Subject: Walking robot for our soccer and gait research

Hello,

Our university group works on walking and ball play. We need a full-size two-legged humanoid that we can build ourselves, five a year, for our lab and partner groups. Each should cost about 90,000 euros in bought and made parts.

It needs 21 driven axes, which our motion software expects; how you share them out is up to you. In its walking stance the camera should be at least 1.1 m above the floor. With straight legs and arms down it may be at most 1.6 m tall. Two of us carry it, so keep it under 30 kg. In a kick the foot should reach 2 m/s. Each arm should lift or push 1 kg for a short time. There is no need to grasp.

It will stumble and fall. Allow for 770 N on one flat foot, and for 800 N where we lift it or catch it on a tether. We play indoors on artificial grass, dry, at 15 to 30 °C.

We have chargers for 22.2 V lithium packs. One charge should last a 15-minute half, and we want to change packs within the five-minute break. A latching emergency stop must take the power off all motors, even if one switching contact has welded. The computers should keep running through a stop.

Please house equipment that we already use: a gait computer of 117 x 112 x 38 mm, a vision computer of 105 x 105 x 65 mm, and a stereo camera of 175 x 33 x 30 mm with its lenses 120 mm apart.

Students will repair it with hand tools. They should be able to take a leg off and swap any motor in our own lab.

Regards,
The humanoid group

## Design

**What the legs must hold**

I start with the robot on one leg, because that sizes the motors. With the hips 81 mm either side of the middle, the hip roll joint of the standing leg holds the whole body at that lever. At the 30 kg limit this is 30 x 9.81 x 0.081 = 23.8 N m. A 100 W smart servo rated at 25 N m, 50 N m peak, covers it standing still; swaying draws on the peak. A 150 g servo, rated at 2.8 N m, doesn't come close.

The robot walks with bent knees, the thigh 24° forward and the shank 30° back. The knee is then 210 x sin 30° = 105 mm ahead of the ankle. With the weight over the ankle, 30 kg asks up to 30.9 N m of one knee: above the rating, within the peak. So mass matters more than the carrying limit suggests, and I aim for 23 kg.

Linear drives or belts could put more torque at the knee. They would also need their own gearboxes, guides and spares, developed for five robots a year. The cost aim decides for one bought servo type in all thirteen leg and waist joints, with driver and encoders inside, so one spare fits any of them. At 160°/s, hip and knee together move the sole at 2.79 x (0.727 + 0.382) = 3.1 m/s unloaded, which leaves something for the kick.

Six axes in each leg, one in the waist, three in each arm and two in the neck make 21.

**Stacking the joints**

The hip runs pitch, roll, yaw. Yaw at the top would stand two 108 mm servos upright at the pelvis, where the waist joint and packs need the height. Below the roll joint, the yaw servo becomes part of the thigh. Yaw servo, a block and the knee servo follow one another between two 3 mm plates, and with the hip above them they set the thigh at 345 mm. At hip and ankle, one milled 8 mm cross plate joins the crossed pitch and roll servos, with their axes 62 mm apart.

Hip roll, knee and both ankle joints are held at both ends: a 6 mm plate on the horn, and one on a 6803 bearing at the servo's back. Hip pitch can't be held that way without a pelvis arm round the outside of the hip, in the hand's way. Hip pitch, hip yaw and waist are each held at the horn's end only, so they run in crossed-roller bearings, 60 x 76 x 8 mm, which take weight and tilting. The horn passes only torque.

That needs care between horn and hub. The gap there lies between 1.7 and 2.2 mm, so a fixed spacer would either pull on the horn or push on it. I cut a stainless shim from 2.5 mm sheet and grind it to each joint's measured gap. Both bearing rings slide in by hand and are clamped by their own screws, so students need no press to open these joints.

Peak hip roll torque enters the yoke through the horn plate alone, because the idler turns freely. Two 4 mm dowels, 41 mm apart, carry 50 / 0.041 = 1,220 N each, or 97 MPa in shear. The cross plates, horn and idler plates, pelvis sides and pelvis block are 7075. Thigh, torso and foot plates are 6061.

Each foot is a 144 x 260 mm ribbed tray with a six-axis force sensor under the ankle and a 3 mm rubber sole. The ankle's 50 N m peak holds only 50 / 0.138 = 362 N at the heel's edge. A harder heel landing turns the joint. Whether it may is open until you answer; if not, the ankle needs a stronger servo or the foot a shorter heel.

**Body and arms**

The waist servo is 54 mm wide. A 38 mm bay on each side of it takes a 36 mm pack, so the torso sides are 130 mm apart inside, and your 117 mm gait computer fits between them. The vision computer stands behind it with a gap for air. A fan draws air in through the back.

Large servos in the shoulders would hold their share of the payload all day, but four of them would add 4 x (740 - 153) g = 2.3 kg high up. I use 153 g servos, rated at 2.8 N m with 8.4 N m peak. Held straight out, 1 kg at mid-hand asks 9.81 x 0.54 = 5.3 N m, and the arm itself about 2 N m more. That is for moments only, as the brief allows. Each arm hangs on a hub in two thin bearings, so its weight doesn't bend the pitch servo. The links are 25 x 1.5 mm tubes, bonded to turned ends.

The lifting handle is a 14 mm bar across 130 mm. With 800 N in its middle it sees 800 x 0.13 / 4 = 26 N m, or 97 MPa. It stands out behind the back in foam, so it also meets the floor first in a backward fall.

**Power and cables**

Each six-cell, 6 Ah pack feeds its own board, which has two relays in series and a fuse for every leg servo. One welded contact therefore can't keep the motors live. The computers are fed ahead of the relays. A converter supplies 12 V to arms and neck. It takes nothing back, so the bus board burns braking energy in resistors behind a fuse of their own. Once that fuse has opened, an arm braked hard could drive the 12 V supply too high for the servos. The board must therefore read the fuse, and switch off the torque of arms and neck until it is changed, which isn't in the model yet. The arms then sink down; this is to be tested with the fuse taken out.

Each servo has its own supply cores. Where a leg loom passes from torso to leg, a guide on the pelvis grips it, standing up through an arc slot in the waist plate. The loop above bends only for the waist and the loop below only for the hip. The leg's plug passes the slot, so a leg comes off wired.

**Making five a year**

No mould for the covers would pay off at this volume, so the shaped ones are sintered in PA12, mostly 2 mm thick, and painted. That also allows bosses, grooves and undercuts. Structural parts are milled from plate in two set-ups, which keeps their features on two opposite faces, with edge holes drilled in a jig. Flat parts are laser-cut. Arm brackets are 3 mm 5052, cut and bent. Round parts are turned. Only the silicone hand tips need a mould, a simple one pressed cold.

**Assembly and service**

Hip and ankle crosses are built first, then each thigh, and the yoke and shin close round them. The leg's loom is laid before the shin covers go on. The torso is built up from the waist plate. The legs join the pelvis block, each by two M4 screws, and a keel ties them below with three M3 a side. Arms, neck, head and covers follow. The packs go in last, behind a door with four screws.

**Check against the brief**

- Axes: met, 21.
- Camera height: met, 1,224 mm in the walking stance, against at least 1,100.
- Greatest height: met, 1,416 mm to the antenna tips with straight legs, against at most 1,600.
- Mass: the design figure is 23 kg. My link-by-link estimate adds up to 26.3 kg, which is over my aim. Both are under 30; to be tested on the scales.
- Foot speed: 3.1 m/s unloaded; to be tested in a kick.
- Arm payload: to be tested. Straight out, 1 kg asks about 7.3 N m at mid-hand and 7.9 N m at the tip, against a peak of 8.4. It is far over the continuous rating.
- 770 N on a flat foot: the frame is to be tested. As a load to be held on one leg it is missed: it asks 770 x 0.081 = 62 N m of the hip roll and, with bent knees, 770 x 0.105 = 81 N m of the knee. Both have a peak of 50, so the leg gives way. Holding it takes servos with peaks above those two figures, which are heavier and dearer. I need your answer before the legs are released: must the leg hold this load, or only come through it unbroken?
- 800 N at the handle: to be tested through the whole load path.
- Falls: not shown; impacts on head, hands and knees have to be tested before release.
- Fifteen minutes: two packs hold 2 x 22.2 x 6 = 266 Wh, which allows about 1,060 W on average if both sides draw alike. The packs aren't joined, so neither side may average over 530 W; to be tested.
- Pack change in five minutes, and taking a leg off: to be tested.
- Motor swap with hand tools: to be tested at all 21 joints. At hip pitch, hip yaw and waist a new motor needs a shim to its own gap, and grinding one is no job for hand tools. With the first robot your lab therefore gets a depth micrometer and a set of ready-ground shims, 1.70 to 2.20 mm in steps of 0.01, each ground within 0.005. That is 0.50 / 0.01 + 1 = 51 shims, and the nearest is at most 0.005 + 0.005 = 0.01 mm off the measured gap, as close as I grind them myself. Students only measure the gap and pick one.
- 22.2 V supply: met, each pack has 6 x 3.7 = 22.2 V.
- Emergency stop: two relays in series on each side, computers outside them; to be tested with one contact bridged.
- Your computers and camera: met by size. The 117 and 105 mm computers stand between torso sides 130 mm apart, and the 175 mm camera in a head 234 mm wide, behind windows 120 mm apart. The screw holes have still to be matched to your units.
- Indoor use: drawn for dry halls only, as the joints have no seals beyond those of their bearings. Grip and balance on artificial grass: to be tested. Motor heat at 30 °C: to be tested.
- Cost: not costed; all bought and made parts have to be priced against your 90,000 euros before release. One large servo type, untooled covers and plate parts serve it.

Some weak spots are still open. No joint has a brake, so the robot sinks down at a stop and should be on its tether. Please tell me whether it may also sink down off the tether; if not, hips, knees and ankles need brakes. A stop from outside its fall is missed: whoever presses the button has to come within reach of it. That takes a radio stop that drops the relays on both sides, also when its signal is lost. Its receiver, with a contact for each side's relay coils, has still to be chosen and given a place and leads in the chest. Until that is done, I don't release the robot for any use off the tether. Hands can reach the hips, and the feet stand 18 mm apart, so the controller must keep them from colliding. A new servo or bearing at hip pitch, hip yaw or waist needs its gap measured again and a new shim, picked from the set or ground afresh. Three changes are not in the model: it has no radio stop, its bus board doesn't read the brake fuse, and its leg servos have a 50 N m peak.

design.py (build123d, millimetres) builds the pieces and their assembly, and ends with product, the parts list, where each made piece names the folder of its shop programs. Its other words: bodies: what moves as one, the first standing still; joins: how the copies of a body hold; joints: a tree, each at 0 in the pose drawn; cables: drawn only; order: each copy with the way it comes from, and how far; show: about six seconds of the product at work; yearly: how many are made in a year; spec: the ratings, loads, sizes and flows of such a product; drives: what moves each axis; tools: tool points with their payload; balances: it walks, flies, swims or balances. Part 1 of 4:

FILE: design.py
"""Slim full-size biped with 21 servo axes. x is its left, -y its front; thighs, shins and arms are drawn about their own upper axes."""
import functools
import math
from bisect import bisect
from contextlib import contextmanager
from itertools import accumulate

from build123d import *


# ---------------------------------------------------------------- axes and pose
HIP_X = 81  # middle of a leg
THIGH, SHIN = 345, 210
STACK = 62  # pitch axis to roll axis, at hip and ankle
ROLL_Z = 110  # ankle roll axis over the floor
YAW_DROP = 183  # hip pitch axis to yaw horn
WAIST_RISE = 65  # hip pitch axis to the top of the waist plate
SHOULDER_X = 136  # outer face of the shoulder hub
UPPER_ARM, FOREARM, HAND = 245, 235, 120
HIP_BEND, ANKLE_BEND = 24, 30
KNEE_BEND = HIP_BEND + ANKLE_BEND
ARM_IN, ELBOW_BEND = {1: 4.5, -1: 3.5}, {1: 15, -1: 25}  # left, right
HIP_Z = ROLL_Z + STACK + SHIN * math.cos(math.radians(ANKLE_BEND)) + THIGH * math.cos(math.radians(HIP_BEND))

# ---------------------------------------------------------------- holes and fits
CLEAR = {2.5: 2.9, 3: 3.4, 4: 4.5, 5: 5.5}  # ISO 273 medium
PITCH = {2.5: 0.45, 3: 0.5, 4: 0.7, 5: 0.8, 6: 1.0}
HEAD_ROOM = {3: 6.5, 4: 8, 5: 10}  # ISO 4762 heads
SINK = 2.24  # ISO 10642 head over thread
LEAD_IN = 0.5
SLIP = 0.04  # off a spigot
GRIP = 0.02  # on a bearing seat or a dowel
DOWEL, DOWEL_L, DOWEL_PILOT = 4, 10, 3.85  # ISO 2338 m6, and the drill before the reamer
DOWEL_FLOAT = 0.3  # each way, in the slot that takes the second dowel of a thigh plate
WALL = 2  # printed covers
SEAM = 0.5
INSERT_L = {3: 5, 5: 8}

# ---------------------------------------------------------------- large servo: 54 x 54 x 108, about its middle
BIG, BIG_HORN, BIG_FACE, BIG_BACK = 27, 54, 51, -53
HORN_D, HORN_PCD, HORN_SCREWS, HORN_DEEP = 46, 38, 8, 13
PILOT_D, PILOT_H, INDEX_D, INDEX_R = 16, 3, 3, 12
ACROSS, NEAR, FAR, SIDE_DEEP = 17, 18, 40, 7.5  # M4 holes in its four sides
FACE_HOLE = 21  # M3 holes round the horn
BOSS_D, BOSS_END, BOSS_DEEP = 19.8, -55, 4  # idler boss
CASE_PILOT_D, CASE_PILOT_H = 50, 2  # the case's centring collar round the horn
BIG_SOCKET, SOCKET_STEP = -44, 7
PLUG, POWER_PLUG, LATCH_AT = (12, 4.8, 5, 2), (9.6, 5.4, 10, 10), 3  # JST EH with 4 poles and Mini-Fit Jr. with 2: wide, thick, in the socket, proud

# ---------------------------------------------------------------- small servo: 40.2 x 65 x 46, about its axis
SMALL, SMALL_TOP, SMALL_FOOT, SMALL_HORN, SMALL_FACE, SMALL_BACK = 20.1, 15, -50, 23, 19, -21
DISC_D, DISC_PCD, NUB_D, NUB_H = 28, 22, 8, 2
SMALL_STEP, SMALL_ROW, SMALL_SOCKET = 12, -36, -30
SMALL_REAR = [(x, y) for x in (-15, 15) for y in (8, -44)]
BUSH_D, BUSH_FLANGE = 10, 15

# ---------------------------------------------------------------- bearings
IDLER = (17, 26, 5)  # 6803
SLEW, SLEW_HUB, SLEW_RIM = (60, 76, 8), 64, 70.5  # crossed rollers RA6008, and its maker's shoulders for the inner and outer ring
SLEW_PLAY, NIP = 0.01, 0.2  # both rings slide in by hand, and are clamped; the narrowest bearing (8 - 0.12) still has 0.08 of nip
LID_T, LID_PCD, LID_SCREWS, LID_TAP, LID_WAY = 3, 81, 8, 5.5, 9  # cap on the outer ring, and the driver's way to its screws
CLAMP_BORE, CLAMP_PCD, CLAMP_LIP, CLAMP_PILOT = HORN_D + 1, 54, 2, 1  # clamp ring under the inner ring
SHIM_T, SHIM_STOCK = 2, 2.5  # ground to the gap as measured, which lies between 1.7 and 2.2
HUB_BORE, HUB_FLOOR, HUB_STEP = 48, 4, CLAMP_PILOT + NIP
SLEW_AT = BIG_HORN - BIG_FACE + SHIM_T  # from the servo's face
SWIVEL, SWIVEL_SPACER, SWIVEL_GAP = (30, 37, 4), (34, 36.9), 7  # 6706, a pair in each shoulder, and the spacer between them

# ---------------------------------------------------------------- legs
CHEEK = 6  # plates on both sides of a large servo
CHEEK_OUT = BIG_HORN + CHEEK
CROSS_ARM, CROSS_W, LEDGE_W, LEDGE_H = 47, 24, 3, 4.5
YOKE_W, YOKE_TOP, YOKE_FOOT = 31, -58, -68  # from the roll axis
FLUTE_W, FLUTE_DEEP, FLUTE_TOP = 10.6, 0.8, -54.5  # three upright recesses at the foot of a hip's front plate
NECK_D, NECK_BORE, NECK_RECESS, NECK_TOP, NECK_FOOT, NECK_PCD, REGISTER = 62, 45, 54, 13, 10, 53.5, 2
NECK_L = YAW_DROP - STACK + YOKE_FOOT - SHIM_T
RING_D, RING_FOOT, RING_H, RING_RIM, RING_FLOOR = 88, 72, SLEW_AT + SLEW[2] - NIP, 7, 2.5
YAW_MID = -YAW_DROP - BIG_HORN
THIGH_T, THIGH_W, KNEE_W = 3, 29, 46
BLOCK_TOP, BLOCK_ROWS = -293, (-298, -313)
VENT_D, VENT_X, VENT_ROWS = 7, 11, (-212, -228, -244, -260)
CAP_T, CAP_W, CAP_IN, CAP_OUT, CAP_EYE, CAP_LINE = 18, 33, -42, 50.6, 8, 28
SHIN_FRONT, SHIN_REAR, WEB_T, WEB_L, WEB_STEP = -43, 37, 8, 70, 27
WEBS = [(-37, -87), (31, -123)]  # middles of the front and rear web
WEB_CLIP_X, WEB_WAY = 47, 8.5  # the loom's clip on the rear web, and the driver's way to it through the front one
SHIN_COVER_SPOTS = [(-4, -105), (28, -72), (-34, -142), (-25, -186)]
SHIN_ROWS = [(-15, 62.8, -46, 53), (-56, 63.2, -68, 53), (-110, 66, -84, 55), (-190, 70, -96, 60), (-285, 69, -102, 58)]  # z, half width, front, rear
SHIN_CORNER, SHIN_ARCH, SHIN_ARCH_W, SHIN_FLARE, SHIN_SEAM = 16, -109, 46, 58, -150
SHIN_BRIM = -51  # the upper edge runs level through the front wall, so that it ends blunt
SHIN_HEM = -192  # the lower edge runs level here, square through the rear wall
BASE_W, BASE_TOP, BASE_FOOT = 40, -74, -82  # from the roll axis
SENSOR_D, SENSOR_H, SENSOR_PCD, SENSOR_PILOT = 76, 18, 60, 40
FOOT_W, TOE, HEEL, FOOT_H, SOLE_T, FOOT_SKIN = 72, -122, 138, 22, 3, 1.5
FOOT_FLOOR, RIB, FOOT_RIBS_X, FOOT_RIBS_Y, POST_D = 1.6, 2, 22, (-62, -10, 16, 68), 6.5
SENSOR_Z = ROLL_Z + BASE_FOOT - SENSOR_H

# ---------------------------------------------------------------- pelvis, from the hip pitch axis
PELVIS_W = HIP_X - BIG_HORN  # the pitch horn, and the cover's side
HUB_L = 4  # from a pelvis side to its bearing
PELVIS_OUT = PELVIS_W - SHIM_T - SLEW[2] - HUB_L
PELVIS_IN = PELVIS_OUT - CHEEK
PELVIS_L, PELVIS_TOP, PELVIS_FOOT = 46, 41, -47
FLANGE_TOP, LUG_IN, LUG_FOOT = 47, 28, 29
KEEL_T, KEEL_L, KEEL_W, KEEL_STEP = 8, 86, 5, 24
KEEL_Z = PELVIS_FOOT - KEEL_T / 2
APRON_L, APRON_TOP, APRON_FOOT, APRON_SEAM = 92, 38, -129, 14
HIP_IN, RELIEF_R, APRON_CORNER = 20, 116, 36  # a hip's inward roll, the radius from which its yaw neck then passes the cover's side, and the corner that clears the yaw ring
HIP_COVER_W, HIP_COVER_TOP, HIP_COVER_IN, HIP_COVER_OUT, HIP_COVER_TIP = 35, 37, -50.5, 58, -104
GUIDE_X, GUIDE_Y, GUIDE_R, GUIDE_OUT, GUIDE_SWING = 7, 65, 24, 20, 35  # a leg's loom in its guide: where it comes down, its bend, and the height and angle to the rear at which it leaves
GUIDE_POST, GUIDE_TOP, GUIDE_W, GUIDE_BACK, GUIDE_WINGS = (14, 7), WAIST_RISE - 1, 24, 80, (13, 34)
GUIDE_PAD, GUIDE_LID_T, GUIDE_LID_Z = 5, 4, (18, 28)  # under the screws of guide and lid
GUIDE_GRIP = 0.4  # guide and lid squeeze a loom's sleeve by this

# ---------------------------------------------------------------- torso, from the top of the waist plate
WAIST_T, WAIST_W, WAIST_L = RING_H, 100, 78
WAIST_TURN, WAY_W, WAY_PAST, WAIST_SKIN, WAIST_RIM = 45, 19, 9, 2, 2.5  # the loom guide's slot runs WAY_PAST degrees beyond the turn, and passes a leg's plug
STAND_X, STAND_Y = 86, -24  # a screw on each end of the waist plate, by which the zeroing fixture holds it
HIP_WAY_DEEP, HIP_WAY_REAR = 4, 42  # relief under the waist plate, for the hip horn plates at full pitch
HIP_WAY_EDGE = [(76, HIP_WAY_REAR, 0), (76, 4, 0), (67, -28, 3), (50, -28, 0), (25, -68, 0)]  # its inner edge
SIDE_SUNK = HIP_WAY_DEEP + 4  # the heads of the torso sides' screws end level with that relief
SIDE_IN, SIDE_OUT, BELLY_L, CHEST_L, SIDE_H = 65, 73, 48, 78, 274
SIDE_X, SIDE_SKIN, SIDE_POST, SIDE_LEDGE = (SIDE_IN + SIDE_OUT) / 2, 1.5, 11, 1.5
BELLY_H, BELLY_FRONT, BELLY_FLAT = 150, 76, 45
PACK, PACK_X = (36, 72, 147), (BIG + SIDE_IN) / 2  # in a bay of 38
PAD, PAD_Z, PAD_SQUEEZE, STRAP_Z = (16, 5, 50), 89, 1.5, 140
PACK_PLUG, PACK_PLUG_Z, POLE = (21, 10, 9, 12), 126, 5.5  # XT90: wide, thick, in the socket, proud
IMU, IMU_Y = (36, 24, 11), -56
DECK_Z, DECK_T, DECK_FRONT, DECK_L, SHELF_T = PACK[2] + 3.4, 6, -28, 38, 5
SHOULDER_Z = SIDE_H + SHELF_T + SMALL
SHOULDER_HUB, SHOULDER_COLLAR, HUB_HOLLOW, BLOCK_W, BLOCK_L = 19, 2, (7.8, 16), 22, 16
HUB_PILOT = (NUB_D + GRIP, 4)  # the hollow's reamed mouth, on the small horn's pilot
PITCH_X, BLOCK_X = SHOULDER_X - SHOULDER_HUB - SMALL_HORN, SHOULDER_X - SHOULDER_COLLAR - BLOCK_L / 2  # middles of servo and block
TRUNK_D, BRANCH_D, CLIP_X, CLIP_Y, CLIP_REACH, CLIP_T = 8, 6, 16, 58, 10, 1.2  # a leg's loom above and below the thigh, and its clips
ARM_LOOM_D, ARM_CLIP = 4.5, (114, 30)  # an arm's loom, and its clip under the shoulder deck
PLATE_T, PLATE_W, PLATE_FOOT, PLATE_TOP, PLATE_NOTCH, BAY_Z = 4, 86, 185, 305, 60, 223
CHEST_SCREW_X, CHEST_SCREW_Z = 78, (192, 229, 260, 297)
CHEST_ROWS = [(108, 82, 64), (125, 104, 78), (146, 122, 88), (181, 136, 96), (215, 138, 98), (290, 138, 96), (366, 138, 96)]  # z, half width, half depth
CHEST_FULL, CHEST_DOME, DOME_FULL = 4.5, 62, 2.5
ARCH_TOP, ARCH_R, COLLAR_W, COLLAR_Z, SCOOP_FOOT, SCOOP_Y, ARMHOLE_D = 157, 90, 47, 334, 271, 79, 68
PC, PC_TOP, VISION, VISION_Y = (117, 38, 112), 266, (105, 65, 105), 5
CONVERTER, CONVERTER_Z = (74, 32, 74), 83
HANGER_Y, HANGER_HALF, HANGER_NECK, HANGER_END, HANGER_WINDOW = -41, 36, 12, -14, (28, 24, 5)
FAN, FAN_T, FAN_HOLES = 60, 15, 25
BOARD_T, SPACER_L = 1.6, 8
POWER_BOARD, POWER_HOLES, POWER_AT = (88, 108), (39, 48), (-28, 216)  # one outside each torso side
BUS_BOARD, BUS_HOLES, BUS_AT = (100, 56), (45, 23), (-12, -46)  # on the shoulder deck
POWER_PORTS = {"pack": (20, 32), "branch": (25.75, 7.5), "leg": (25.75, -24), "panel": (-37, 30), "data": (-39, -29), "computer": (-26, -48), "fan": (-15, -48)}
BUS_PORTS = {"left arm": (29, 22), "neck": (-11, 22), "right arm": (-29, 22), "supply": (43, 2), "left data": (28, -23), "right data": (-45, -4), "usb": (9, -23)}
MEGA_FIT, MINI_FIT, MICRO_FIT = 5.7, 4.2, 3  # pitch of their poles
PANEL_Y, PANEL_T, PANEL_W, PANEL_FOOT, PANEL_TOP, SWITCH_Z = CHEST_L + PLATE_T, 3, 72, 282, 328, 307
STOP_X, STOP_D, START_X, START_D, SWITCH_X, ROCKER = 28, 22, -4, 16, -31, (19.2, 12.9)
HANDLE_Y, HANDLE_Z, HANDLE_L, HANDLE_D, FOAM_D = 140, 227, 2 * SIDE_IN - 0.1, 14, 30
STAY_STEP, STAY_H, STAY_EAR, EYELET_Y, EYELET_D = 19, 26, 6, 112, 13

# ---------------------------------------------------------------- arms and neck
SHEET, BEND_R, FLOAT = 3, 3, 0.4  # float: end play of a fork on its idler bush
SEAT_W, SEAT_WEB, SEAT_END, SEAT_IN = 34, -54, -29, SMALL + 0.15
FORK_W, FORK_WEB = 32, 32
SEAT_OUT, FORK_OUT = -SEAT_WEB + SHEET, FORK_WEB + SHEET
TUBE_D, TUBE_WALL, PLUG_D, PLUG_T, SPIGOT_L, CROSS_AT, PLUG_BORE = 25, 1.5, 32, 9, 20, 11, 13
BOND_LINE, KEY_WAY = 0.15, 5  # epoxy round each spigot; the hole in a plug vents the tube, and passes a key to the hand's screw
SPIGOT_D = TUBE_D - 2 * TUBE_WALL - 2 * BOND_LINE
WRIST_D, WRIST_L, WRIST_SUNK, STUB_D, STUB_L = 36, 26, 32, 20, 8
UPPER_TUBE = UPPER_ARM - FORK_OUT - SEAT_OUT - 2 * PLUG_T
LOWER_TUBE = FOREARM - FORK_OUT - PLUG_T - WRIST_L
TUBE_WAY, TUBE_WAY_D = 34, 14  # the bus plug passes it
TUBE_HOLES = [-FORK_OUT - PLUG_T - along for along in (TUBE_WAY, UPPER_TUBE - TUBE_WAY)]
HAND_ROWS = [(0, -22, 22, 20), (14, -23, 27, 23), (40, -20, 32, 23), (70, -11, 33, 20), (92, -2, 32, 15.5), (HAND, -4, 37, 18.5)]  # along, in, out, half depth; the last is that of the dome
HAND_DOME = 70
HAND_SKIN, HAND_WALL = 4, 2.5

# ---------------------------------------------------------------- head, from the tilt axis
FACE_FRONT, NAPE, HEAD_W, CHIN, CROWN = -90, 98, 117, 28.5, 196.5
HEAD_FULL, FACE_DOME, NAPE_DOME = 2.35, 84, 92
BROW_Z, FACE_Y = 152.5, -20
EYE_X, EYE_Z, EYE_D, EYE_Y, EYE_T = 60, 110, 40, -70, 2
CAMERA, CAMERA_Y, CAMERA_HOLE = (175, 33, 30), -33, 18
BRACKET_W, BRACKET_FOOT, BRACKET_TOP, POSTS = 26, 18, 143, [(-17, 78), (17, 78), (0, 135)]
BROW_SCREWS = [(x, -52) for x in (-68, 68)]
EAR_X, EAR_Y, EAR_IN, AERIAL_X, AERIAL_D, AERIAL_H = 118, 18, 111, 131, 15, 134
NUT_FLATS, NUT_T, NUT_PRESS = 10, 3.2, 0.1  # ISO 4035 M6, and its interference in the skull

# ---------------------------------------------------------------- hole patterns, each shared by the pieces and their screws
X, Y, Z = Vector(1, 0, 0), Vector(0, 1, 0), Vector(0, 0, 1)
BOTH = (1, -1)


def ring(diameter, count, start=None):
    first = 180 / count if start is None else start
    return [(diameter / 2 * math.cos(t), diameter / 2 * math.sin(t)) for t in (math.radians(first + 360 * k / count) for k in range(count))]


def four(a, b, u=0, v=0):
    return [(u + i * a, v + j * b) for i in BOTH for j in BOTH]


def on(axis, level, spots):
    """Spots in a plane across an axis as points: (y, z) across X, (x, z) across Y, (x, y) across Z."""
    return [Vector(level, u, v) if axis.X else Vector(u, level, v) if axis.Y else Vector(u, v, level) for u, v in spots]


HORN = ring(HORN_PCD, HORN_SCREWS)
DISC = ring(DISC_PCD, 4)
FACE = four(FACE_HOLE, FACE_HOLE)
NECK = ring(NECK_PCD, 4)
LID, CLAMP = ring(LID_PCD, LID_SCREWS, 0), ring(CLAMP_PCD, LID_SCREWS, 0)
LID_BETWEEN = ring(LID_PCD, LID_SCREWS)  # half a step on: at the waist, and at the hip pitch as it stands
YOKE, YOKE_PINS = ([(x, (YOKE_TOP + YOKE_FOOT) / 2) for x in row] for row in ((-12, 0, 12), (-20.5, 20.5)))
BASE, BASE_PINS = ([(x, (BASE_TOP + BASE_FOOT) / 2) for x in row] for row in ((-24, -12, 0, 12, 24), (-34, 34)))
THIGH_YAW = four(ACROSS, FAR, 0, YAW_MID)
THIGH_BLOCK = [(s * ACROSS, z) for s in BOTH for z in BLOCK_ROWS]
THIGH_PINS = [(s * ACROSS, sum(BLOCK_ROWS) / 2) for s in BOTH]
THIGH_KNEE = four(NEAR, ACROSS, 0, -THIGH)
SHIN_WEBS = [(y, z + k * WEB_STEP) for y, z in WEBS for k in (-1, 0, 1)]
WEB_CLIPS, WEB_WAYS = ([(s * WEB_CLIP_X, k * (WEBS[0][1] - WEBS[1][1]) / 2) for s in BOTH] for k in BOTH)
SENSOR_TOP, SENSOR_FOOT = ring(SENSOR_PCD, 4), ring(SENSOR_PCD, 4, 0)
CLEATS = [(s * (FOOT_W - 12), y) for s in BOTH for y in range(TOE + 21, HEEL - 20, 26)]
PELVIS_LUGS = [(s * (LUG_IN + PELVIS_L) / 2, (LUG_FOOT + PELVIS_TOP) / 2) for s in BOTH]
KEEL = [(s * (PELVIS_OUT - CHEEK / 2), k * KEEL_STEP) for s in BOTH for k in (-1, 0, 1)]
GUIDE_SCREWS, GUIDE_LID_SCREWS = [(s * GUIDE_X, (PELVIS_TOP + FLANGE_TOP) / 2) for s in BOTH], [(0, z) for z in GUIDE_LID_Z]
STAND_SCREWS = [(s * STAND_X, STAND_Y) for s in BOTH]
IMU_HOLES = [(s * 14, IMU_Y) for s in BOTH]
SIDE_FEET, SIDE_PINS = four(SIDE_X, 34), four(SIDE_X, 17)
SIDE_DECK = [(y, DECK_Z + DECK_T / 2) for y in (-9, 9)]
CLIP_SCREWS = [(s * CLIP_X, DECK_Z + DECK_T / 2) for s in BOTH]
SIDE_TOPS = four(SIDE_X, 58)
SIDE_EDGES = four(SIDE_X, STAY_STEP, 0, HANDLE_Z)
POWER_SPOTS, BUS_SPOTS = four(*POWER_HOLES, *POWER_AT), four(*BUS_HOLES, *BUS_AT)
CONVERTER_HOLES, HANGER_HOLES = four(30, 30, 0, CONVERTER_Z), [(s * 6, -21) for s in BOTH]
BELLY = [(s * SIDE_X, z) for s in BOTH for z in (12, 134)]
CHEST = [(s * CHEST_SCREW_X, z) for s in BOTH for z in CHEST_SCREW_Z]
BACK_SCREWS = [(x, z) for x, z in CHEST if z in (CHEST_SCREW_Z[0], CHEST_SCREW_Z[-1])]
PC_HOLES, FAN_SPOTS, PANEL_HOLES = four(47.5, 20, 0, BAY_Z), four(FAN_HOLES, FAN_HOLES, 0, BAY_Z), four(66, 6, 0, 293)
VISION_HOLES = four(44, 24, 0, VISION_Y)
SHOULDER_HOLES = [(s * (PITCH_X + k * SMALL_STEP), y) for s in BOTH for k in BOTH for y in (0, -SMALL_ROW)]
BLOCK_HOLES = [(s * x, y) for s in BOTH for x, y in four(4, 17.5, BLOCK_X)]
ARM_CLIPS = [(s * ARM_CLIP[0], ARM_CLIP[1]) for s in BOTH]
PAN_HOLES = [(x, -y) for x, y in SMALL_REAR]
SEAT_HOLES = [(SMALL_ROW, k * SMALL_STEP) for k in BOTH]
CAMERA_HOLES = [(s * CAMERA_HOLE, EYE_Z) for s in BOTH]


# ================================================================ features
CUT, KEEP = Mode.SUBTRACT, Mode.INTERSECT
UNDER, OVER = (Align.CENTER, Align.CENTER, Align.MAX), (Align.CENTER, Align.CENTER, Align.MIN)


def outline(*corners):
    """A sketch through corners (u, v, radius)."""
    with BuildSketch() as sketch:
        Polygon(*[c[:2] for c in corners], align=None)
        for u, v, radius in corners:
            if radius:
                fillet(sketch.vertices().sort_by_distance((u, v, 0))[0], radius)
    return sketch.sketch


def twin(*half):
    """An outline from its right half, top to bottom."""
    return outline(*[(-u, v, r) for u, v, r in half], *half[::-1])


def oblong(u0, u1, v0, v1, radius=0):
    (u0, u1), (v0, v1) = sorted((u0, u1)), sorted((v0, v1))
    return outline((u0, v0, radius), (u1, v0, radius), (u1, v1, radius), (u0, v1, radius))


def disc(diameter, u=0, v=0):
    with BuildSketch() as sketch, Locations((u, v)):
        Circle(diameter / 2)
    return sketch.sketch


def slab(sketch, axis, a, b, mode=Mode.ADD):
    """Extrudes a sketch along an axis from a to b."""
    a, b = sorted((a, b))
    plane = Plane.YZ.offset(a) if axis.X else Plane.XZ.offset(-a) if axis.Y else Plane.XY.offset(a)
    return extrude(plane * sketch, amount=b - a, dir=axis, mode=mode)


def turned(*profile):
    """Revolves (radius, z) points about Z."""
    revolve(Plane.XZ * outline(*[(r, z, 0) for r, z in profile]), Axis.Z)


def mouths(points, out):
    return Locations(*[Plane(p, z_dir=out).location for p in points])


def drill(points, out, diameter, depth):
    with mouths(points, out):
        Cylinder(diameter / 2, depth, align=UNDER, mode=CUT)


def boss(points, out, diameter, height):
    with mouths(points, out):
        Cylinder(diameter / 2, height, align=OVER)


def taper(points, out, wide, narrow):
    with mouths(points, out):
        Cone(narrow / 2, wide / 2, (wide - narrow) / 2, align=UNDER, mode=CUT)


def tap(points, out, size, depth):
    """A blind thread, and its core hole three pitches deeper."""
    drill(points, out, size, depth)
    drill(points, out, size - PITCH[size], depth + 3 * PITCH[size])


def counterbore(points, out, size, depth, sunk):
    drill(points, out, CLEAR[size], depth)
    drill(points, out, HEAD_ROOM[size], sunk)


def countersink(points, out, size, depth):
    drill(points, out, CLEAR[size], depth)
    taper(points, out, SINK * size, CLEAR[size])


def seat(points, out, diameter, depth):
    """A bore with its lead-in."""
    drill(points, out, diameter, depth)
    taper(points, out, diameter + 2 * LEAD_IN, diameter)


def spigot(point, out, diameter, height):
    """A pilot with its lead-in."""
    boss([point], out, diameter, height - LEAD_IN)
    with mouths([point + out * (height - LEAD_IN)], out):
        Cone(diameter / 2, diameter / 2 - LEAD_IN, LEAD_IN, align=OVER)


def horn_face(axis, level, out, index, centre=(0, 0), sunk=0):
    """What a plate needs to sit on a large horn: pilot bore, index hole and screw holes. out points at the horn."""
    u, v = centre
    seat(on(axis, level, [centre]), out, PILOT_D, CHEEK)
    drill(on(axis, level, [(u, v + index * INDEX_R)]), out, INDEX_D + 0.1, CHEEK)
    spots = on(axis, level, [(u + a, v + b) for a, b in HORN])
    if sunk:
        counterbore([p - out * CHEEK for p in spots], -out, 3, CHEEK, sunk)
    else:
        drill(spots, out, CLEAR[3], CHEEK)


def idler_seat(points, out):
    """The seat of a 6803 bearing, with a lip for its outer ring."""
    seat(points, out, IDLER[1] - GRIP, IDLER[2])
    drill(points, out, IDLER[1] - 3, CHEEK)


def dowel_seat(points, out, depth):
    """A blind hole, reamed to grip a dowel."""
    seat(points, out, DOWEL - GRIP, depth)
    drill(points, out, DOWEL_PILOT, depth + 1)


def dowel_way(points, out, depth):
    """A hole reamed to slide over a dowel."""
    seat(points, out, DOWEL + GRIP, depth)


def slew_hub(axis, level, collar, index):
    """Collar and spigot for a crossed-roller bearing, from level along axis; the clamp ring screws to the spigot's end, and the floor bolts to a large horn. The bearing centres it, not the horn."""
    end = level + collar + SLEW[2]
    boss([axis * level], axis, SLEW_HUB, collar)
    spigot(axis * (level + collar), axis, SLEW[0] - SLEW_PLAY, SLEW[2] - HUB_STEP)
    boss([axis * (end - HUB_STEP)], axis, HORN_D, HUB_STEP)
    tap(on(axis, end - HUB_STEP, CLAMP), axis, 2.5, LID_TAP)
    drill([axis * (end - HUB_FLOOR)], axis, HUB_BORE, 30)
    drill([axis * end], axis, PILOT_D + 1, HUB_FLOOR)
    drill(on(axis, end, [index]), axis, INDEX_D + 0.1, HUB_FLOOR)
    drill(on(axis, end, HORN), axis, CLEAR[3], HUB_FLOOR)


def sockets(size, points, out, along):
    """Keyed sockets for a servo's plugs."""
    wide, thick, deep, _ = size
    with Locations(*[Plane(p, x_dir=along, z_dir=out).location for p in points]):
        Box(wide, thick - 1, deep, align=UNDER, mode=CUT)
        with Locations((0, 0.5)):
            Box(3, thick, deep, align=UNDER, mode=CUT)
        with Locations((0, thick / 2 + 0.5, 0.05 - LATCH_AT)):
            Box(3, 1, deep - LATCH_AT, align=UNDER, mode=CUT)


def channel(inside, web, end):
    """A bent U across u: inside wide, its web's inner face at v = web, its legs out to v = end."""
    way, half = math.copysign(1, web - end), inside / 2
    big, small, far = BEND_R + SHEET, BEND_R, web + way * SHEET
    corners = [(-half - SHEET, end, 0), (-half - SHEET, far, big), (half + SHEET, far, big), (half + SHEET, end, 0), (half, end, 0), (half, web, small), (-half, web, small), (-half, end, 0)]
    return outline(*(corners if way < 0 else corners[::-1]))


# ================================================================ sculpted bodies
def cross_section(x, y0, y1, z0, z1, n, mid, side):
    """The outline across X at x: y0 to y1 wide at height mid, z0 to z1 high; n is 2 for an ellipse, 6 for nearly square."""
    y, half, edges = (y0 + y1) / 2, (y1 - y0) / 2, []
    for high in (z1 - mid, z0 - mid):
        turns = [k * math.pi / 400 for k in range(401)]
        rise = [abs(math.sin(t)) ** (2 / n) if 0 < k < 400 else 0 for k, t in enumerate(turns)]
        fine = [Vector(x, y + half * math.copysign(abs(math.cos(t)) ** (2 / n), math.cos(t)), mid + high * r) for t, r in zip(turns, rise)]
        run = [0, *accumulate((b - a).length for a, b in zip(fine, fine[1:]))]
        spots = [(bisect(run, s := run[-1] * k / 12) - 1, s) for k in range(1, 12)]
        points = [fine[0], *(fine[i] + (fine[i + 1] - fine[i]) * ((s - run[i]) / (run[i + 1] - run[i])) for i, s in spots), fine[-1]]
        ways = [Vector(0, 0, way * high).normalized() * (run[-1] / 12) for way in BOTH]
        edges.append(Edge.make_spline(points, ways, parameters=list(range(13)), scale=False))
    return Wire([edges[side < 0], Edge.make_line((x, y0, mid), (x, y1, mid))] if side else edges)


def domed(row, depth, full):
    """Rows that close an end over depth; full is 2 for an ellipse."""
    x, y0, y1, z0, z1, n, mid = row
    y = (y0 + y1) / 2
    return [(x + depth * (1 - (1 - f ** full) ** (1 / full)), y + (y0 - y) * f, y + (y1 - y) * f, mid + (z0 - mid) * f, mid + (z1 - mid) * f, n, mid) for f in (0.12, 0.2, 0.3, 0.4, 0.5, 0.6, 0.7, 0.8, 0.87, 0.93, 0.97, 0.99, 1)]


def even(rows):
    """Rows at even steps, on curves that pass through the given ones and never overshoot them."""
    steps = [math.hypot(b[0] - a[0], max(abs(v - u) for u, v in zip(a[1:5], b[1:5]))) for a, b in zip(rows, rows[1:])]
    rates = [[(v - u) / h for u, v in zip(a, b)] for a, b, h in zip(rows, rows[1:], steps)]
    slopes = [rates[0], *([2 * p * q / (p + q) if p * q > 0 else 0 for p, q in zip(a, b)] for a, b in zip(rates, rates[1:])), rates[-1]]
    out, count = [], min(max(round(sum(steps) / 15), 20), 40)
    for i in range(count):
        s, k = i * sum(steps) / (count - 1), 0
        while k < len(steps) - 1 and s > steps[k]:
            s, k = s - steps[k], k + 1
        t, h = s / steps[k], steps[k]
        out.append([(1 + 2 * t) * (1 - t) ** 2 * a + t * (1 - t) ** 2 * h * p + t * t * (3 - 2 * t) * b + t * t * (t - 1) * h * q for a, b, p, q in zip(rows[k], rows[k + 1], slopes[k], slopes[k + 1])])
    return out


def sculpt(rows, at, wall=0.0, start=0, end=0, side=0, past=1.0, full=2):
    """A smooth solid along at's X through rows (x, y0, y1, z0, z1, n, mid); start and end are depths of domes. With wall: the room inside."""
    if wall:
        near = [(rows[max(k - 1, 0)], rows[min(k + 1, len(rows) - 1)]) for k in range(len(rows))]
        rows = [(r[0], *(r[i] + wall * math.hypot(1, (b[i] - a[i]) / (b[0] - a[0])) * (1 if i % 2 else -1) for i in range(1, 5)), *r[5:]) for r, (a, b) in zip(rows, near)]
    for way, depth in ((1, start), (-1, end)):
        first, rest = (rows[0], rows[1:]) if way > 0 else (rows[-1], rows[-2::-1])
        first = (first[0] + way * (wall if depth else -past * bool(wall)), *first[1:])
        dome = [row for row in domed(first, way * (depth - wall), full) if (rest[0][0] - row[0]) * way > 4]
        rows = ((dome if depth else [first]) + rest)[::way]
    return Solid.make_loft([at * cross_section(*r[:6], r[6] - side * bool(wall), side) for r in even(rows)])


@functools.cache
def chest_body(wall=0.0):
    """The rear half of the chest; the front is the same, turned round. The room ends a wall above the foot, which leaves a rim there."""
    rows = [(z, -w, w, -d, d, CHEST_FULL, SEAM / 2) for z, w, d in CHEST_ROWS]
    return sculpt(rows, Plane((0, 0, 0), x_dir=Z, z_dir=Y), wall, end=CHEST_DOME, side=1, past=-wall, full=DOME_FULL)


@functools.cache
def head_body(wall=0.0):
    rows = [(y, -HEAD_W, HEAD_W, CHIN, CROWN, HEAD_FULL, (CHIN + CROWN) / 2) for y in (FACE_FRONT, 0, NAPE)]
    return sculpt(rows, Plane((0, 0, 0), x_dir=Y, z_dir=Z), wall, start=FACE_DOME, end=NAPE_DOME, full=DOME_FULL)


@functools.cache
def hand_body(wall=0.0, side=0):
    rows = [(t, a, b, -d, d, 2, 0) for t, a, b, d in HAND_ROWS]
    return sculpt(rows, Plane((0, 0, 0), x_dir=-Z, z_dir=-Y), wall, end=HAND_DOME, side=side, past=0.5)


@functools.cache
def shin_body(wall=0.0):
    return Solid.make_loft([(Pos(0, 0, z - bool(wall) * math.copysign(1, -z - SHIN / 2) * (k in (0, len(SHIN_ROWS) - 1))) * oblong(wall - w, w - wall, front + 1.15 * wall, rear - wall, SHIN_CORNER - wall)).wire() for k, (z, w, front, rear) in enumerate(SHIN_ROWS)])


# ================================================================ legs
def make_cross_plate():
    """Joins a pitch servo above to a roll servo below, at hip and ankle."""
    top, foot = -BIG, BIG - STACK
    with BuildPart() as part:
        slab(twin((CROSS_W, CROSS_ARM, 4), (CROSS_W, CROSS_W, 5), (CROSS_ARM, CROSS_W, 4), (CROSS_ARM, -CROSS_W, 4), (CROSS_W, -CROSS_W, 5), (CROSS_W, -CROSS_ARM, 4)), Z, foot, top)
        slab(disc(46), Z, foot, top, CUT)
        with BuildSketch(Plane.XY.offset(foot)), PolarLocations(CROSS_ARM, 4):
            RectangleRounded(26, 20, 5)
        extrude(amount=top - foot, mode=CUT)
        for s in BOTH:  # each servo drops between two ledges, which square it
            near, far = s * (BIG + SLIP), s * (BIG + LEDGE_W)
            slab(oblong(5 - CROSS_W, CROSS_W - 5, near, far), Z, top, top + LEDGE_H)
            slab(oblong(near, far, 5 - CROSS_W, CROSS_W - 5), Z, foot - LEDGE_H, foot)
        counterbore(on(Z, foot, four(FAR, ACROSS)), -Z, 4, top - foot, 4)
        counterbore(on(Z, top, four(ACROSS, FAR)), Z, 4, top - foot, 4)
    return part.part


def hip_cheek(side, sunk=0):
    slab(twin((YOKE_W, YOKE_W, YOKE_W - 1), (YOKE_W, -42, 20), (YOKE_W - 4, YOKE_FOOT, 3)), Y, side * BIG_HORN, side * CHEEK_OUT)
    countersink(on(Y, side * (CHEEK_OUT - sunk), YOKE), side * Y, 4, CHEEK)
    dowel_way(on(Y, side * BIG_HORN, YOKE_PINS), -side * Y, CHEEK)  # the dowels carry the roll torque


def make_hip_horn_plate():
    with BuildPart() as part:
        hip_cheek(-1, FLUTE_DEEP)
        for x, _ in YOKE:
            slab(oblong(x - FLUTE_W / 2, x + FLUTE_W / 2, YOKE_FOOT - FLUTE_W, FLUTE_TOP, 4.5), Y, -CHEEK_OUT, FLUTE_DEEP - CHEEK_OUT, CUT)
        horn_face(Y, -BIG_HORN, Y, -1)
        slab(oblong(-23, 23, -54, -26, 6), Y, -BIG_HORN, 2 - CHEEK_OUT, CUT)
    return part.part


def make_hip_idler_plate():
    with BuildPart() as part:
        hip_cheek(1)
        idler_seat([Y * CHEEK_OUT], Y)
        slab(oblong(-18, 18, -50, -24, 6), Y, BIG_HORN, CHEEK_OUT, CUT)
    return part.part


def make_yoke_base():
    with BuildPart() as part:
        slab(twin((YOKE_W - 6, BIG_HORN, 0), (YOKE_W - 6, 28, 8), (YOKE_W, 16, 20), (YOKE_W, -16, 20), (YOKE_W - 6, -28, 8), (YOKE_W - 6, -BIG_HORN, 0)), Z, YOKE_FOOT, YOKE_TOP)
        spigot(Z * YOKE_FOOT, -Z, NECK_BORE - SLIP, REGISTER)
        slab(disc(39), Z, YOKE_FOOT - REGISTER, YOKE_TOP, CUT)
        for s in BOTH:
            slab(oblong(-21, 21, s * 30, s * 41, 4), Z, YOKE_FOOT + 2, YOKE_TOP, CUT)
        counterbore(on(Z, YOKE_TOP, NECK), Z, 4, YOKE_TOP - YOKE_FOOT, 4)
        for s in BOTH:
            tap(on(Y, s * BIG_HORN, YOKE), s * Y, 4, 8.5)
            dowel_seat(on(Y, s * BIG_HORN, YOKE_PINS), s * Y, DOWEL_L / 2)
    return part.part


def neck_profile():
    """From the horn shim at z = 0 up to the yoke base."""
    fit, high, hub = (SLEW[0] - SLEW_PLAY) / 2, SLEW[2], SLEW_HUB / 2
    outside = [(HORN_D / 2, 0), (HORN_D / 2, HUB_STEP), (fit - LEAD_IN, HUB_STEP), (fit, HUB_STEP + LEAD_IN), (fit, high), (hub, high), (hub, high + 2), (NECK_D / 2, high + 3), (NECK_D / 2, NECK_L)]
    inside = [(NECK_BORE / 2 + LEAD_IN, NECK_L), (NECK_BORE / 2, NECK_L - LEAD_IN), (NECK_BORE / 2, NECK_L - NECK_TOP), (NECK_RECESS / 2, NECK_L - NECK_TOP), (NECK_RECESS / 2, NECK_FOOT), (NECK_BORE / 2, NECK_FOOT), (NECK_BORE / 2, HUB_FLOOR), (PILOT_D / 2 + LEAD_IN, HUB_FLOOR), (PILOT_D / 2 + LEAD_IN, 0)]
    return outside, inside


def make_yaw_neck():
    outside, inside = neck_profile()
    with BuildPart() as part:
        turned(*outside, *inside)
        drill(on(Z, 0, HORN), -Z, CLEAR[3], HUB_FLOOR)
        drill([X * INDEX_R], -Z, INDEX_D + 0.1, HUB_FLOOR)
        tap(on(Z, HUB_STEP, CLAMP), -Z, 2.5, LID_TAP)
        tap(on(Z, NECK_L, NECK), Z, 4, 8)
    return part.part


def ring_profile():
    """From the servo's face at z = 0 up; the pilot bore and the bearing seat share one axis."""
    fit, rim, free, pilot = (SLEW[1] + SLEW_PLAY) / 2, SLEW_RIM / 2, SLEW_HUB / 2 + 1.5, CASE_PILOT_D / 2
    outside = [(RING_FOOT / 2, 0), (RING_D / 2, RING_H - RING_RIM), (RING_D / 2, RING_H)]
    inside = [(fit + LEAD_IN, RING_H), (fit, RING_H - LEAD_IN), (fit, SLEW_AT), (rim, SLEW_AT), (rim, SLEW_AT - 1), (free, RING_FLOOR), (pilot, RING_FLOOR), (pilot, 0)]
    return outside, inside


def make_yaw_ring():
    """Houses a crossed-roller bearing on the face of a hip yaw servo, and likewise on a hip pitch servo."""
    outside, inside = ring_profile()
    with BuildPart() as part:
        turned(*outside, *inside)
        countersink(on(Z, RING_FLOOR, FACE), Z, 3, RING_FLOOR)
        tap(on(Z, RING_H, LID), Z, 2.5, LID_TAP)
    return part.part


def make_bearing_cap():
    """Clamps the split outer ring of a crossed-roller bearing, which stands proud of its housing"""
    with BuildPart() as part:
        slab(disc(RING_D), Z, 0, LID_T)
        drill([Z * LID_T], Z, SLEW_RIM, LID_T)
        countersink(on(Z, LID_T, LID), Z, 2.5, LID_T)
    return part.part


def clamp_ring_profile():
    """From its back up; the lip bears on the inner ring at z = 0, and the pilot enters its bore."""
    lip, pilot = SLEW_HUB / 2, (SLEW[0] - SLIP) / 2
    return [(lip, -CLAMP_LIP), (lip, 0), (pilot, 0), (pilot, CLAMP_PILOT - 0.3), (pilot - 0.3, CLAMP_PILOT)]


def make_clamp_ring():
    """Clamps the inner ring on its hub by screws of its own, so that the horn takes no part in the grip"""
    with BuildPart() as part:
        turned(*clamp_ring_profile(), (CLAMP_BORE / 2, CLAMP_PILOT), (CLAMP_BORE / 2, -CLAMP_LIP))
        countersink(on(Z, -CLAMP_LIP, CLAMP), -Z, 2.5, CLAMP_LIP + CLAMP_PILOT)
    return part.part


def make_horn_shim():
    """Fills the gap between horn and hub. Each is ground from thicker sheet to its own joint's gap within 0.01, so that the horn bears no end load"""
    with BuildPart() as part:
        slab(disc(HORN_D), Z, 0, SHIM_T)
        drill([Z * SHIM_T], Z, PILOT_D + 0.3, SHIM_T)
        drill(on(Z, SHIM_T, [*HORN, (INDEX_R, 0)]), Z, CLEAR[3], SHIM_T)
    return part.part


def make_thigh_plate():
    top, knee = YAW_MID + BIG_FACE - 1, -THIGH + BIG + 3
    with BuildPart() as part:
        slab(twin((THIGH_W, top, 3), (THIGH_W, knee + 6, 6), (KNEE_W, knee - 4, 8), (KNEE_W, -THIGH - BIG + SEAM, 4)), Y, BIG, BIG + THIGH_T)
        drill(on(Y, BIG, THIGH_YAW + THIGH_BLOCK + THIGH_KNEE), -Y, CLEAR[4], THIGH_T)
        drill(on(Y, BIG, THIGH_PINS[:1]), -Y, DOWEL + GRIP, THIGH_T)
        with BuildSketch(Plane.XZ.offset(-BIG)), Locations(THIGH_PINS[1]):  # the hole places the plate, the slot squares it
            SlotCenterToCenter(2 * DOWEL_FLOAT, DOWEL + GRIP)
        extrude(amount=-THIGH_T, mode=CUT)
        drill(on(Y, BIG, [(s * VENT_X, z) for s in BOTH for z in VENT_ROWS]), -Y, VENT_D, THIGH_T)
    return part.part


def make_thigh_block():
    """Stands on the knee servo, and squares both thigh plates by its dowels."""
    foot = -THIGH + BIG
    with BuildPart() as part:
        slab(oblong(-BIG, BIG, -BIG, BIG, 3), Z, foot, BLOCK_TOP)
        slab(oblong(-24, 24, -16, 16, 6), Z, foot, BLOCK_TOP, CUT)
        slab(oblong(-12, 12, -24, 24, 6), Z, foot, BLOCK_TOP, CUT)
        for s in BOTH:
            tap(on(Y, s * BIG, THIGH_BLOCK), s * Y, 4, 7)
            dowel_seat(on(Y, s * BIG, THIGH_PINS), s * Y, DOWEL_L - THIGH_T)
    return part.part


def make_kneecap():
    """The bumper under the knee servo, with a cheek on the outer side; about the knee axis."""
    foot = -BIG - CAP_T
    with BuildPart() as part:
        slab(oblong(CAP_IN, CAP_OUT, -CAP_W, CAP_W, 22), Z, foot, -BIG)
        fillet(part.edges().group_by(Axis.Z)[0], 11)
        slab(twin((CAP_W + 2, BIG + 5, 5), (CAP_W + 2, -BIG - 8, 12)), X, KNEE_W + SEAM, CAP_OUT)
        slab(oblong(-BIG - SEAM, BIG + SEAM, -BIG, BIG + 6), X, KNEE_W, CAP_OUT, CUT)
        slab(oblong(-11, 11, -11, 11, 8), Z, foot, foot + 3, CUT)
        drill([Z * foot], -Z, CAP_EYE, CAP_T)
        slab(oblong(-CAP_LINE, CAP_LINE, -1, 1), Z, foot, foot + 1, CUT)  # the line across its face
        for x0, x1, half in ((-36, -25, 18), (-23, -13, 10), (-11, 11, 26), (13, 23, 10), (25, 43, 20)):  # cells between ribs
            slab(oblong(x0, x1, -half, half, 4), Z, foot + 6.5, -BIG, CUT)
        counterbore(on(Z, foot, four(NEAR, ACROSS)), -Z, 4, CAP_T, CAP_T - 6)
    return part.part


def shin_cheek(side):
    """A side plate of the shin, from the knee at z = 0 to the ankle."""
    a, b = side * BIG_HORN, side * CHEEK_OUT
    slab(outline((24, 25, 24), (-23, 25, 24), (SHIN_FRONT, -48, 30), (SHIN_FRONT, -156, 30), (-23, -SHIN - 25, 24), (24, -SHIN - 25, 24), (SHIN_REAR, -162, 30), (SHIN_REAR, -56, 30)), X, a, b)
    for top, foot in ((-32, -99), (-111, -178)):
        slab(oblong(-27, 21, foot, top, 10), X, a, b, CUT)
    countersink(on(X, b, SHIN_WEBS), side * X, 4, CHEEK)
    drill(on(X, b, SHIN_COVER_SPOTS), side * X, 3, CHEEK)


def shin_horn_plate(side):
    with BuildPart() as part:
        shin_cheek(side)
        for z, index in ((0, -1), (-SHIN, 1)):
            horn_face(X, side * BIG_HORN, -side * X, index, (0, z))
    return part.part


def shin_idler_plate(side):
    with BuildPart() as part:
        shin_cheek(-side)
        idler_seat(on(X, -side * CHEEK_OUT, [(0, 0), (0, -SHIN)]), -side * X)
    return part.part


def make_left_shin_horn_plate():
    return shin_horn_plate(1)


def make_right_shin_horn_plate():
    return shin_horn_plate(-1)


def make_left_shin_idler_plate():
    return shin_idler_plate(1)


def make_right_shin_idler_plate():
    return shin_idler_plate(-1)


def make_shin_web():
    with BuildPart() as part:
        slab(oblong(-BIG_HORN, BIG_HORN, -WEB_L / 2, WEB_L / 2), Y, -WEB_T / 2, WEB_T / 2)
        for s in BOTH:
            slab(oblong(s * 1.5, s * 41, -WEB_L / 2 + 3, WEB_L / 2 - 3, 6), Y, -WEB_T / 2 + 1.5, WEB_T / 2, CUT)
            tap(on(X, s * BIG_HORN, [(0, k * WEB_STEP) for k in (-1, 0, 1)]), s * X, 4, 8)
        drill(on(Y, WEB_T / 2, WEB_CLIPS), Y, 4, WEB_T)
        drill(on(Y, WEB_T / 2, WEB_WAYS), Y, WEB_WAY, WEB_T)
    return part.part

def shin_cover(side):
    """Half a shin cover; the halves meet in the seam down the front."""
    with BuildPart() as part:
        add(shin_body())
        add(shin_body(WALL), mode=CUT)
        with BuildPart(mode=Mode.PRIVATE) as posts:
            boss(on(X, side * CHEEK_OUT, SHIN_COVER_SPOTS), side * X, 11, 12)
            add(shin_body(WALL / 2), mode=KEEP)
        add(posts.part)
        with BuildPart(mode=Mode.PRIVATE) as seam:  # the line across the side
            slab(oblong(-110, 70, SHIN_SEAM - SEAM, SHIN_SEAM + SEAM), X, -80, 80)
            add(shin_body(SEAM), mode=CUT)
        add(seam.part, mode=CUT)
        slab(outline((-50, -41, 4), (-61, SHIN_BRIM, 3), (-110, SHIN_BRIM, 0), (-110, -272, 14), (-66, -283, 20), (40, -222, 25), (55, SHIN_HEM, 6), (66, SHIN_HEM, 0), (66, -92, 0), (28, -52, 12), (-22, -52, 12)), X, side * SEAM, side * 80, KEEP)
        slab(twin((SHIN_ARCH_W, SHIN_ARCH, 8), (SHIN_ARCH_W, -248, 12), (SHIN_FLARE, -258, 5), (SHIN_FLARE, -300, 0)), Y, -120, -40, CUT)
        slab(oblong(-SHIN_ARCH_W, SHIN_ARCH_W, -300, -158, 8), Y, 30, 80, CUT)
        slab(oblong(-SHIN_ARCH_W, SHIN_ARCH_W, -104, 0, 8), Y, 30, 80, CUT)
        drill(on(X, side * CHEEK_OUT, SHIN_COVER_SPOTS), -side * X, CLEAR[3], 15)
        drill(on(X, side * (CHEEK_OUT + 2), SHIN_COVER_SPOTS), -side * X, HEAD_ROOM[3], 15)
    return part.part


def make_left_shin_shell():
    return shin_cover(1)


def make_right_shin_shell():
    return shin_cover(-1)


def ankle_cheek(side):
    slab(twin((27, 30, 22), (33, -42, 40), (BASE_W + 3, BASE_FOOT - 2, 2)), Y, side * BIG_HORN, side * CHEEK_OUT)
    countersink(on(Y, side * CHEEK_OUT, BASE), side * Y, 4, CHEEK)
    dowel_way(on(Y, side * BIG_HORN, BASE_PINS), -side * Y, CHEEK)


def make_ankle_horn_plate():
    with BuildPart() as part:
        ankle_cheek(-1)
        horn_face(Y, -BIG_HORN, Y, -1)
        slab(oblong(-26, 26, -70, -26, 6), Y, -BIG_HORN, 2 - CHEEK_OUT, CUT)
    return part.part


def make_ankle_idler_plate():
    with BuildPart() as part:
        ankle_cheek(1)
        idler_seat([Y * CHEEK_OUT], Y)
        slab(oblong(-24, 24, -68, -22, 8), Y, BIG_HORN, CHEEK_OUT, CUT)
    return part.part


def make_ankle_base():
    with BuildPart() as part:
        slab(oblong(-BASE_W, BASE_W, -BIG_HORN, BIG_HORN), Z, BASE_FOOT, BASE_TOP)
        seat([Z * BASE_FOOT], -Z, SENSOR_PILOT, BASE_TOP - BASE_FOOT)
        for s in BOTH:
            slab(oblong(-35, 35, s * 28, s * 41, 4), Z, BASE_FOOT + 2, BASE_TOP, CUT)
            slab(oblong(s * 24, s * 36, -14, 14, 4), Z, BASE_FOOT + 2, BASE_TOP, CUT)
        counterbore(on(Z, BASE_TOP, SENSOR_TOP), Z, 4, BASE_TOP - BASE_FOOT, 4)
        for s in BOTH:
            tap(on(Y, s * BIG_HORN, BASE), s * Y, 4, 8)
            dowel_seat(on(Y, s * BIG_HORN, BASE_PINS), s * Y, DOWEL_L / 2)
    return part.part


def idler_pin_profile():
    """From the bearing's outer face at z = 0 into the servo's boss."""
    end, fit = -IDLER[2] - BOSS_DEEP + LEAD_IN, (IDLER[0] - 0.01) / 2
    return [(fit - LEAD_IN, end), (fit, end + LEAD_IN), (fit, 0), (BOSS_D / 2, 0), (BOSS_D / 2, 2 - LEAD_IN), (BOSS_D / 2 - LEAD_IN, 2)]


def make_idler_pin():
    profile = idler_pin_profile()
    with BuildPart() as part:
        turned(*profile, (0, profile[-1][1]), (0, profile[0][1]))
        countersink([Z * profile[-1][1]], Z, 5, profile[-1][1] - profile[0][1])
    return part.part


def foot_outline(inset=0):
    return oblong(inset - FOOT_W, FOOT_W - inset, TOE + inset, HEEL - inset, 12 - inset)


def make_foot_plate():
    """A ribbed tray: its closed floor backs the whole sole."""
    top, floor, well = FOOT_H - FOOT_SKIN, SOLE_T + FOOT_FLOOR, SENSOR_D + 4
    with BuildSketch() as pockets:
        add(foot_outline(RIB))
        Circle(well / 2 + RIB, mode=CUT)
        with Locations(*[(s * FOOT_RIBS_X, 0) for s in BOTH]):
            Rectangle(RIB, 2 * HEEL, mode=CUT)
        with Locations(*[(0, y) for y in FOOT_RIBS_Y]):
            Rectangle(2 * FOOT_W, RIB, mode=CUT)
        fillet([v for v in pockets.vertices() if abs(v.X) < FOOT_W - 12 or TOE + 13 < v.Y < HEEL - 13], 3.5)
        with Locations(*CLEATS):
            Circle(POST_D / 2, mode=CUT)
    with BuildPart() as part:
        slab(foot_outline(), Z, SOLE_T, top)
        slab(pockets.sketch, Z, floor, top, CUT)
        slab(disc(well), Z, SENSOR_Z, top, CUT)
        slab(disc(SENSOR_PILOT), Z, floor, SENSOR_Z, CUT)
        tap(on(Z, top, CLEATS), Z, 3, 6)
        countersink(on(Z, SOLE_T, SENSOR_FOOT), -Z, 4, SENSOR_Z - SOLE_T)
    return part.part


def make_foot_cover():
    with BuildPart() as part:
        slab(foot_outline(), Z, FOOT_H - FOOT_SKIN, FOOT_H)
        drill([Z * FOOT_H], Z, SENSOR_D + 1, FOOT_SKIN)
        drill(on(Z, FOOT_H, CLEATS), Z, CLEAR[3], FOOT_SKIN)
    return part.part


def make_sole():
    """Glued all over, and set back so that a kick lands on the plate."""
    with BuildPart() as part:
        slab(foot_outline(1), Z, 0, SOLE_T)
        drill(on(Z, SOLE_T, SENSOR_FOOT), Z, 10, SOLE_T)
    return part.part


def hip_cover(side):
    """The L over a hip pitch servo; it leans with the thigh."""
    rim, room = -BIG + LEAD_IN, HIP_COVER_W - WALL
    corners = [(HIP_COVER_IN, HIP_COVER_TOP, 3), (HIP_COVER_IN, HIP_COVER_TIP, 2), (-42, HIP_COVER_TIP, 4), (-34, -50, 40), (-26, rim, 5), (HIP_COVER_OUT + 1, rim, 1), (HIP_COVER_OUT, HIP_COVER_TOP, 10)]
    with BuildPart() as part:
        slab(outline(*[(side * x, z, r) for x, z, r in corners[::side]]), Y, -HIP_COVER_W, HIP_COVER_W)
        slab(oblong(-HIP_COVER_W, HIP_COVER_W, -130, HIP_COVER_TOP, 11), X, -70, 70, KEEP)
        slab(oblong(-room, room, -130, HIP_COVER_TOP - WALL, 11 - WALL), X, -side * 70, side * 49, CUT)
        slab(oblong(-room, room, -130, BIG + 1, 3), X, side * 48, side * (LEAD_IN - BOSS_END), CUT)
        for s in BOTH:
            spots = [(-s * side * FAR, k * ACROSS) for k in BOTH]
            slab(oblong(side * (HIP_COVER_IN + 1), -side * 42, HIP_COVER_TIP + 3, BIG, 2), Y, s * (BIG + 1), s * (room + 1))  # stiffens the tail
            boss(on(Y, s * BIG, spots), s * Y, 14, room - BIG + 1)
            counterbore(on(Y, s * HIP_COVER_W, spots), s * Y, 4, HIP_COVER_W - BIG, 4)
        slab(oblong(side * (-BIG_SOCKET - 9), side * (-BIG_SOCKET + 9), -18, 18, 3), Y, BIG, HIP_COVER_W, CUT)
        boss([Vector(-side * NEAR, BIG, ACROSS)], Y, 10, room - BIG + 1)  # under the loom's clip
        drill([Vector(-side * NEAR, BIG, ACROSS)], -Y, CLEAR[4], HIP_COVER_W - BIG)
    return part.part


def make_left_hip_cover():
    return hip_cover(1)


def make_right_hip_cover():
    return hip_cover(-1)


# ================================================================ pelvis
def make_pelvis_side():
    """Carries a hip pitch bearing and takes that servo's horn."""
    with BuildPart() as part:
        slab(twin((PELVIS_L, PELVIS_TOP, 2), (PELVIS_L, LUG_FOOT - 3, 6), (KEEL_STEP + 5, PELVIS_FOOT, 2)), X, PELVIS_IN, PELVIS_OUT)
        slew_hub(X, PELVIS_OUT, HUB_L, (0, INDEX_R))
        drill(on(X, PELVIS_OUT, LID_BETWEEN), X, LID_WAY, CHEEK)  # to the screws of the bearing cap
        for y, z in LID_BETWEEN[1:3]:
            slab(oblong(y - LID_WAY / 2, y + LID_WAY / 2, z, PELVIS_TOP), X, PELVIS_IN, PELVIS_OUT, CUT)
        countersink(on(X, PELVIS_OUT, PELVIS_LUGS), X, 4, CHEEK)
        tap(on(Z, PELVIS_FOOT, [p for p in KEEL if p[0] > 0]), -Z, 3, 9)
    return part.part


def make_pelvis_block():
    """Carries the waist bearing and takes the waist servo's horn."""
    with BuildPart() as part:
        slab(oblong(1 - PELVIS_OUT, PELVIS_OUT - 1, -PELVIS_L, PELVIS_L, 2), Z, PELVIS_TOP, FLANGE_TOP)  # the screws of the bearing cap pass beside it
        slew_hub(Z, FLANGE_TOP, WAIST_RISE - SLEW_AT - SLEW[2] - FLANGE_TOP, (0, INDEX_R))
        for s in BOTH:
            slab(oblong(-PELVIS_IN, PELVIS_IN, s * LUG_IN, s * PELVIS_L), Z, LUG_FOOT, PELVIS_TOP)
        drill(on(X, PELVIS_IN, PELVIS_LUGS), X, 4, 2 * PELVIS_IN)
        tap(on(Y, PELVIS_L, GUIDE_SCREWS), Y, 3, 8)
    return part.part


def make_keel():
    """Ties the pelvis sides together, and carries the pelvis covers"""
    foot, half = PELVIS_FOOT - KEEL_T, KEEL_STEP + 5
    with BuildPart() as part:
        slab(twin((KEEL_W, KEEL_L, 1), (KEEL_W, half, 5), (PELVIS_OUT + 1, half, 2), (PELVIS_OUT + 1, -half, 2), (KEEL_W, -half, 5), (KEEL_W, -KEEL_L, 1)), Z, foot, PELVIS_FOOT)
        drill(on(Z, foot, KEEL), -Z, CLEAR[3], KEEL_T)
        for s in BOTH:
            tap([Vector(0, s * KEEL_L, KEEL_Z)], s * Y, 3, 8)
    return part.part


def thigh_reliefs(grow):
    """Takes off a pelvis cover's lower corners what the yaw necks sweep as the legs swing, rolled fully in: a cone about the pitch axis."""
    edge, slope = PELVIS_W - 1.1 * grow, math.tan(math.radians(HIP_IN))
    for s in BOTH:
        corners = [(edge + 20 * slope, RELIEF_R - 20), (edge + 20 * slope, RELIEF_R + 45), (edge - 45 * slope, RELIEF_R + 45)]
        revolve(outline(*[(s * x, r, 0) for x, r in corners[::s]]), Axis.X, mode=CUT)


def make_pelvis_cover():
    """The front half."""
    with BuildPart() as part:
        slab(outline((-SEAM / 2, APRON_TOP, 0), (-APRON_L + 8, APRON_TOP, 10), (-APRON_L, APRON_TOP - 35, 60), (-APRON_L, APRON_FOOT, APRON_CORNER), (-SEAM / 2, APRON_FOOT, 0)), X, -PELVIS_W, PELVIS_W)
        fillet([e for e in part.edges() if abs(abs(e.center().X) - PELVIS_W) < 0.01 and e.center().Y < -1], 4)
        with BuildPart(mode=Mode.PRIVATE) as room:
            slab(outline((1, APRON_TOP - WALL, 0), (-APRON_L + 8 + WALL, APRON_TOP - WALL, 8), (-APRON_L + WALL, APRON_TOP - 35, 58), (-APRON_L + WALL, APRON_FOOT + WALL, APRON_CORNER - WALL), (1, APRON_FOOT + WALL, 0)), X, WALL - PELVIS_W, PELVIS_W - WALL)
            thigh_reliefs(WALL)
        add(room.part, mode=CUT)
        thigh_reliefs(0)
        slab(oblong(-PELVIS_L - SEAM, 10, PELVIS_FOOT - KEEL_T - 4, APRON_TOP - WALL), X, -40, 40, CUT)
        slab(twin((PELVIS_W + 1, 10, 0), (PELVIS_W + 1, 6 - PELVIS_L, 0), (PELVIS_OUT + 0.3, 6 - PELVIS_L, 1), (PELVIS_OUT + 0.3, -PELVIS_L - SEAM, 0)), Z, 0, APRON_TOP, CUT)  # the roof forks round the pelvis sides
        slab(oblong(-APRON_L - 1, 3.1 - APRON_L, APRON_SEAM - SEAM, APRON_SEAM + SEAM), X, -PELVIS_W, PELVIS_W, CUT)  # the crease under the top
        boss([Vector(0, -KEEL_L, KEEL_Z)], -Y, 12, APRON_L - KEEL_L - 1)
        counterbore([Vector(0, -APRON_L, KEEL_Z)], -Y, 3, APRON_L - KEEL_L, 3)
    return part.part
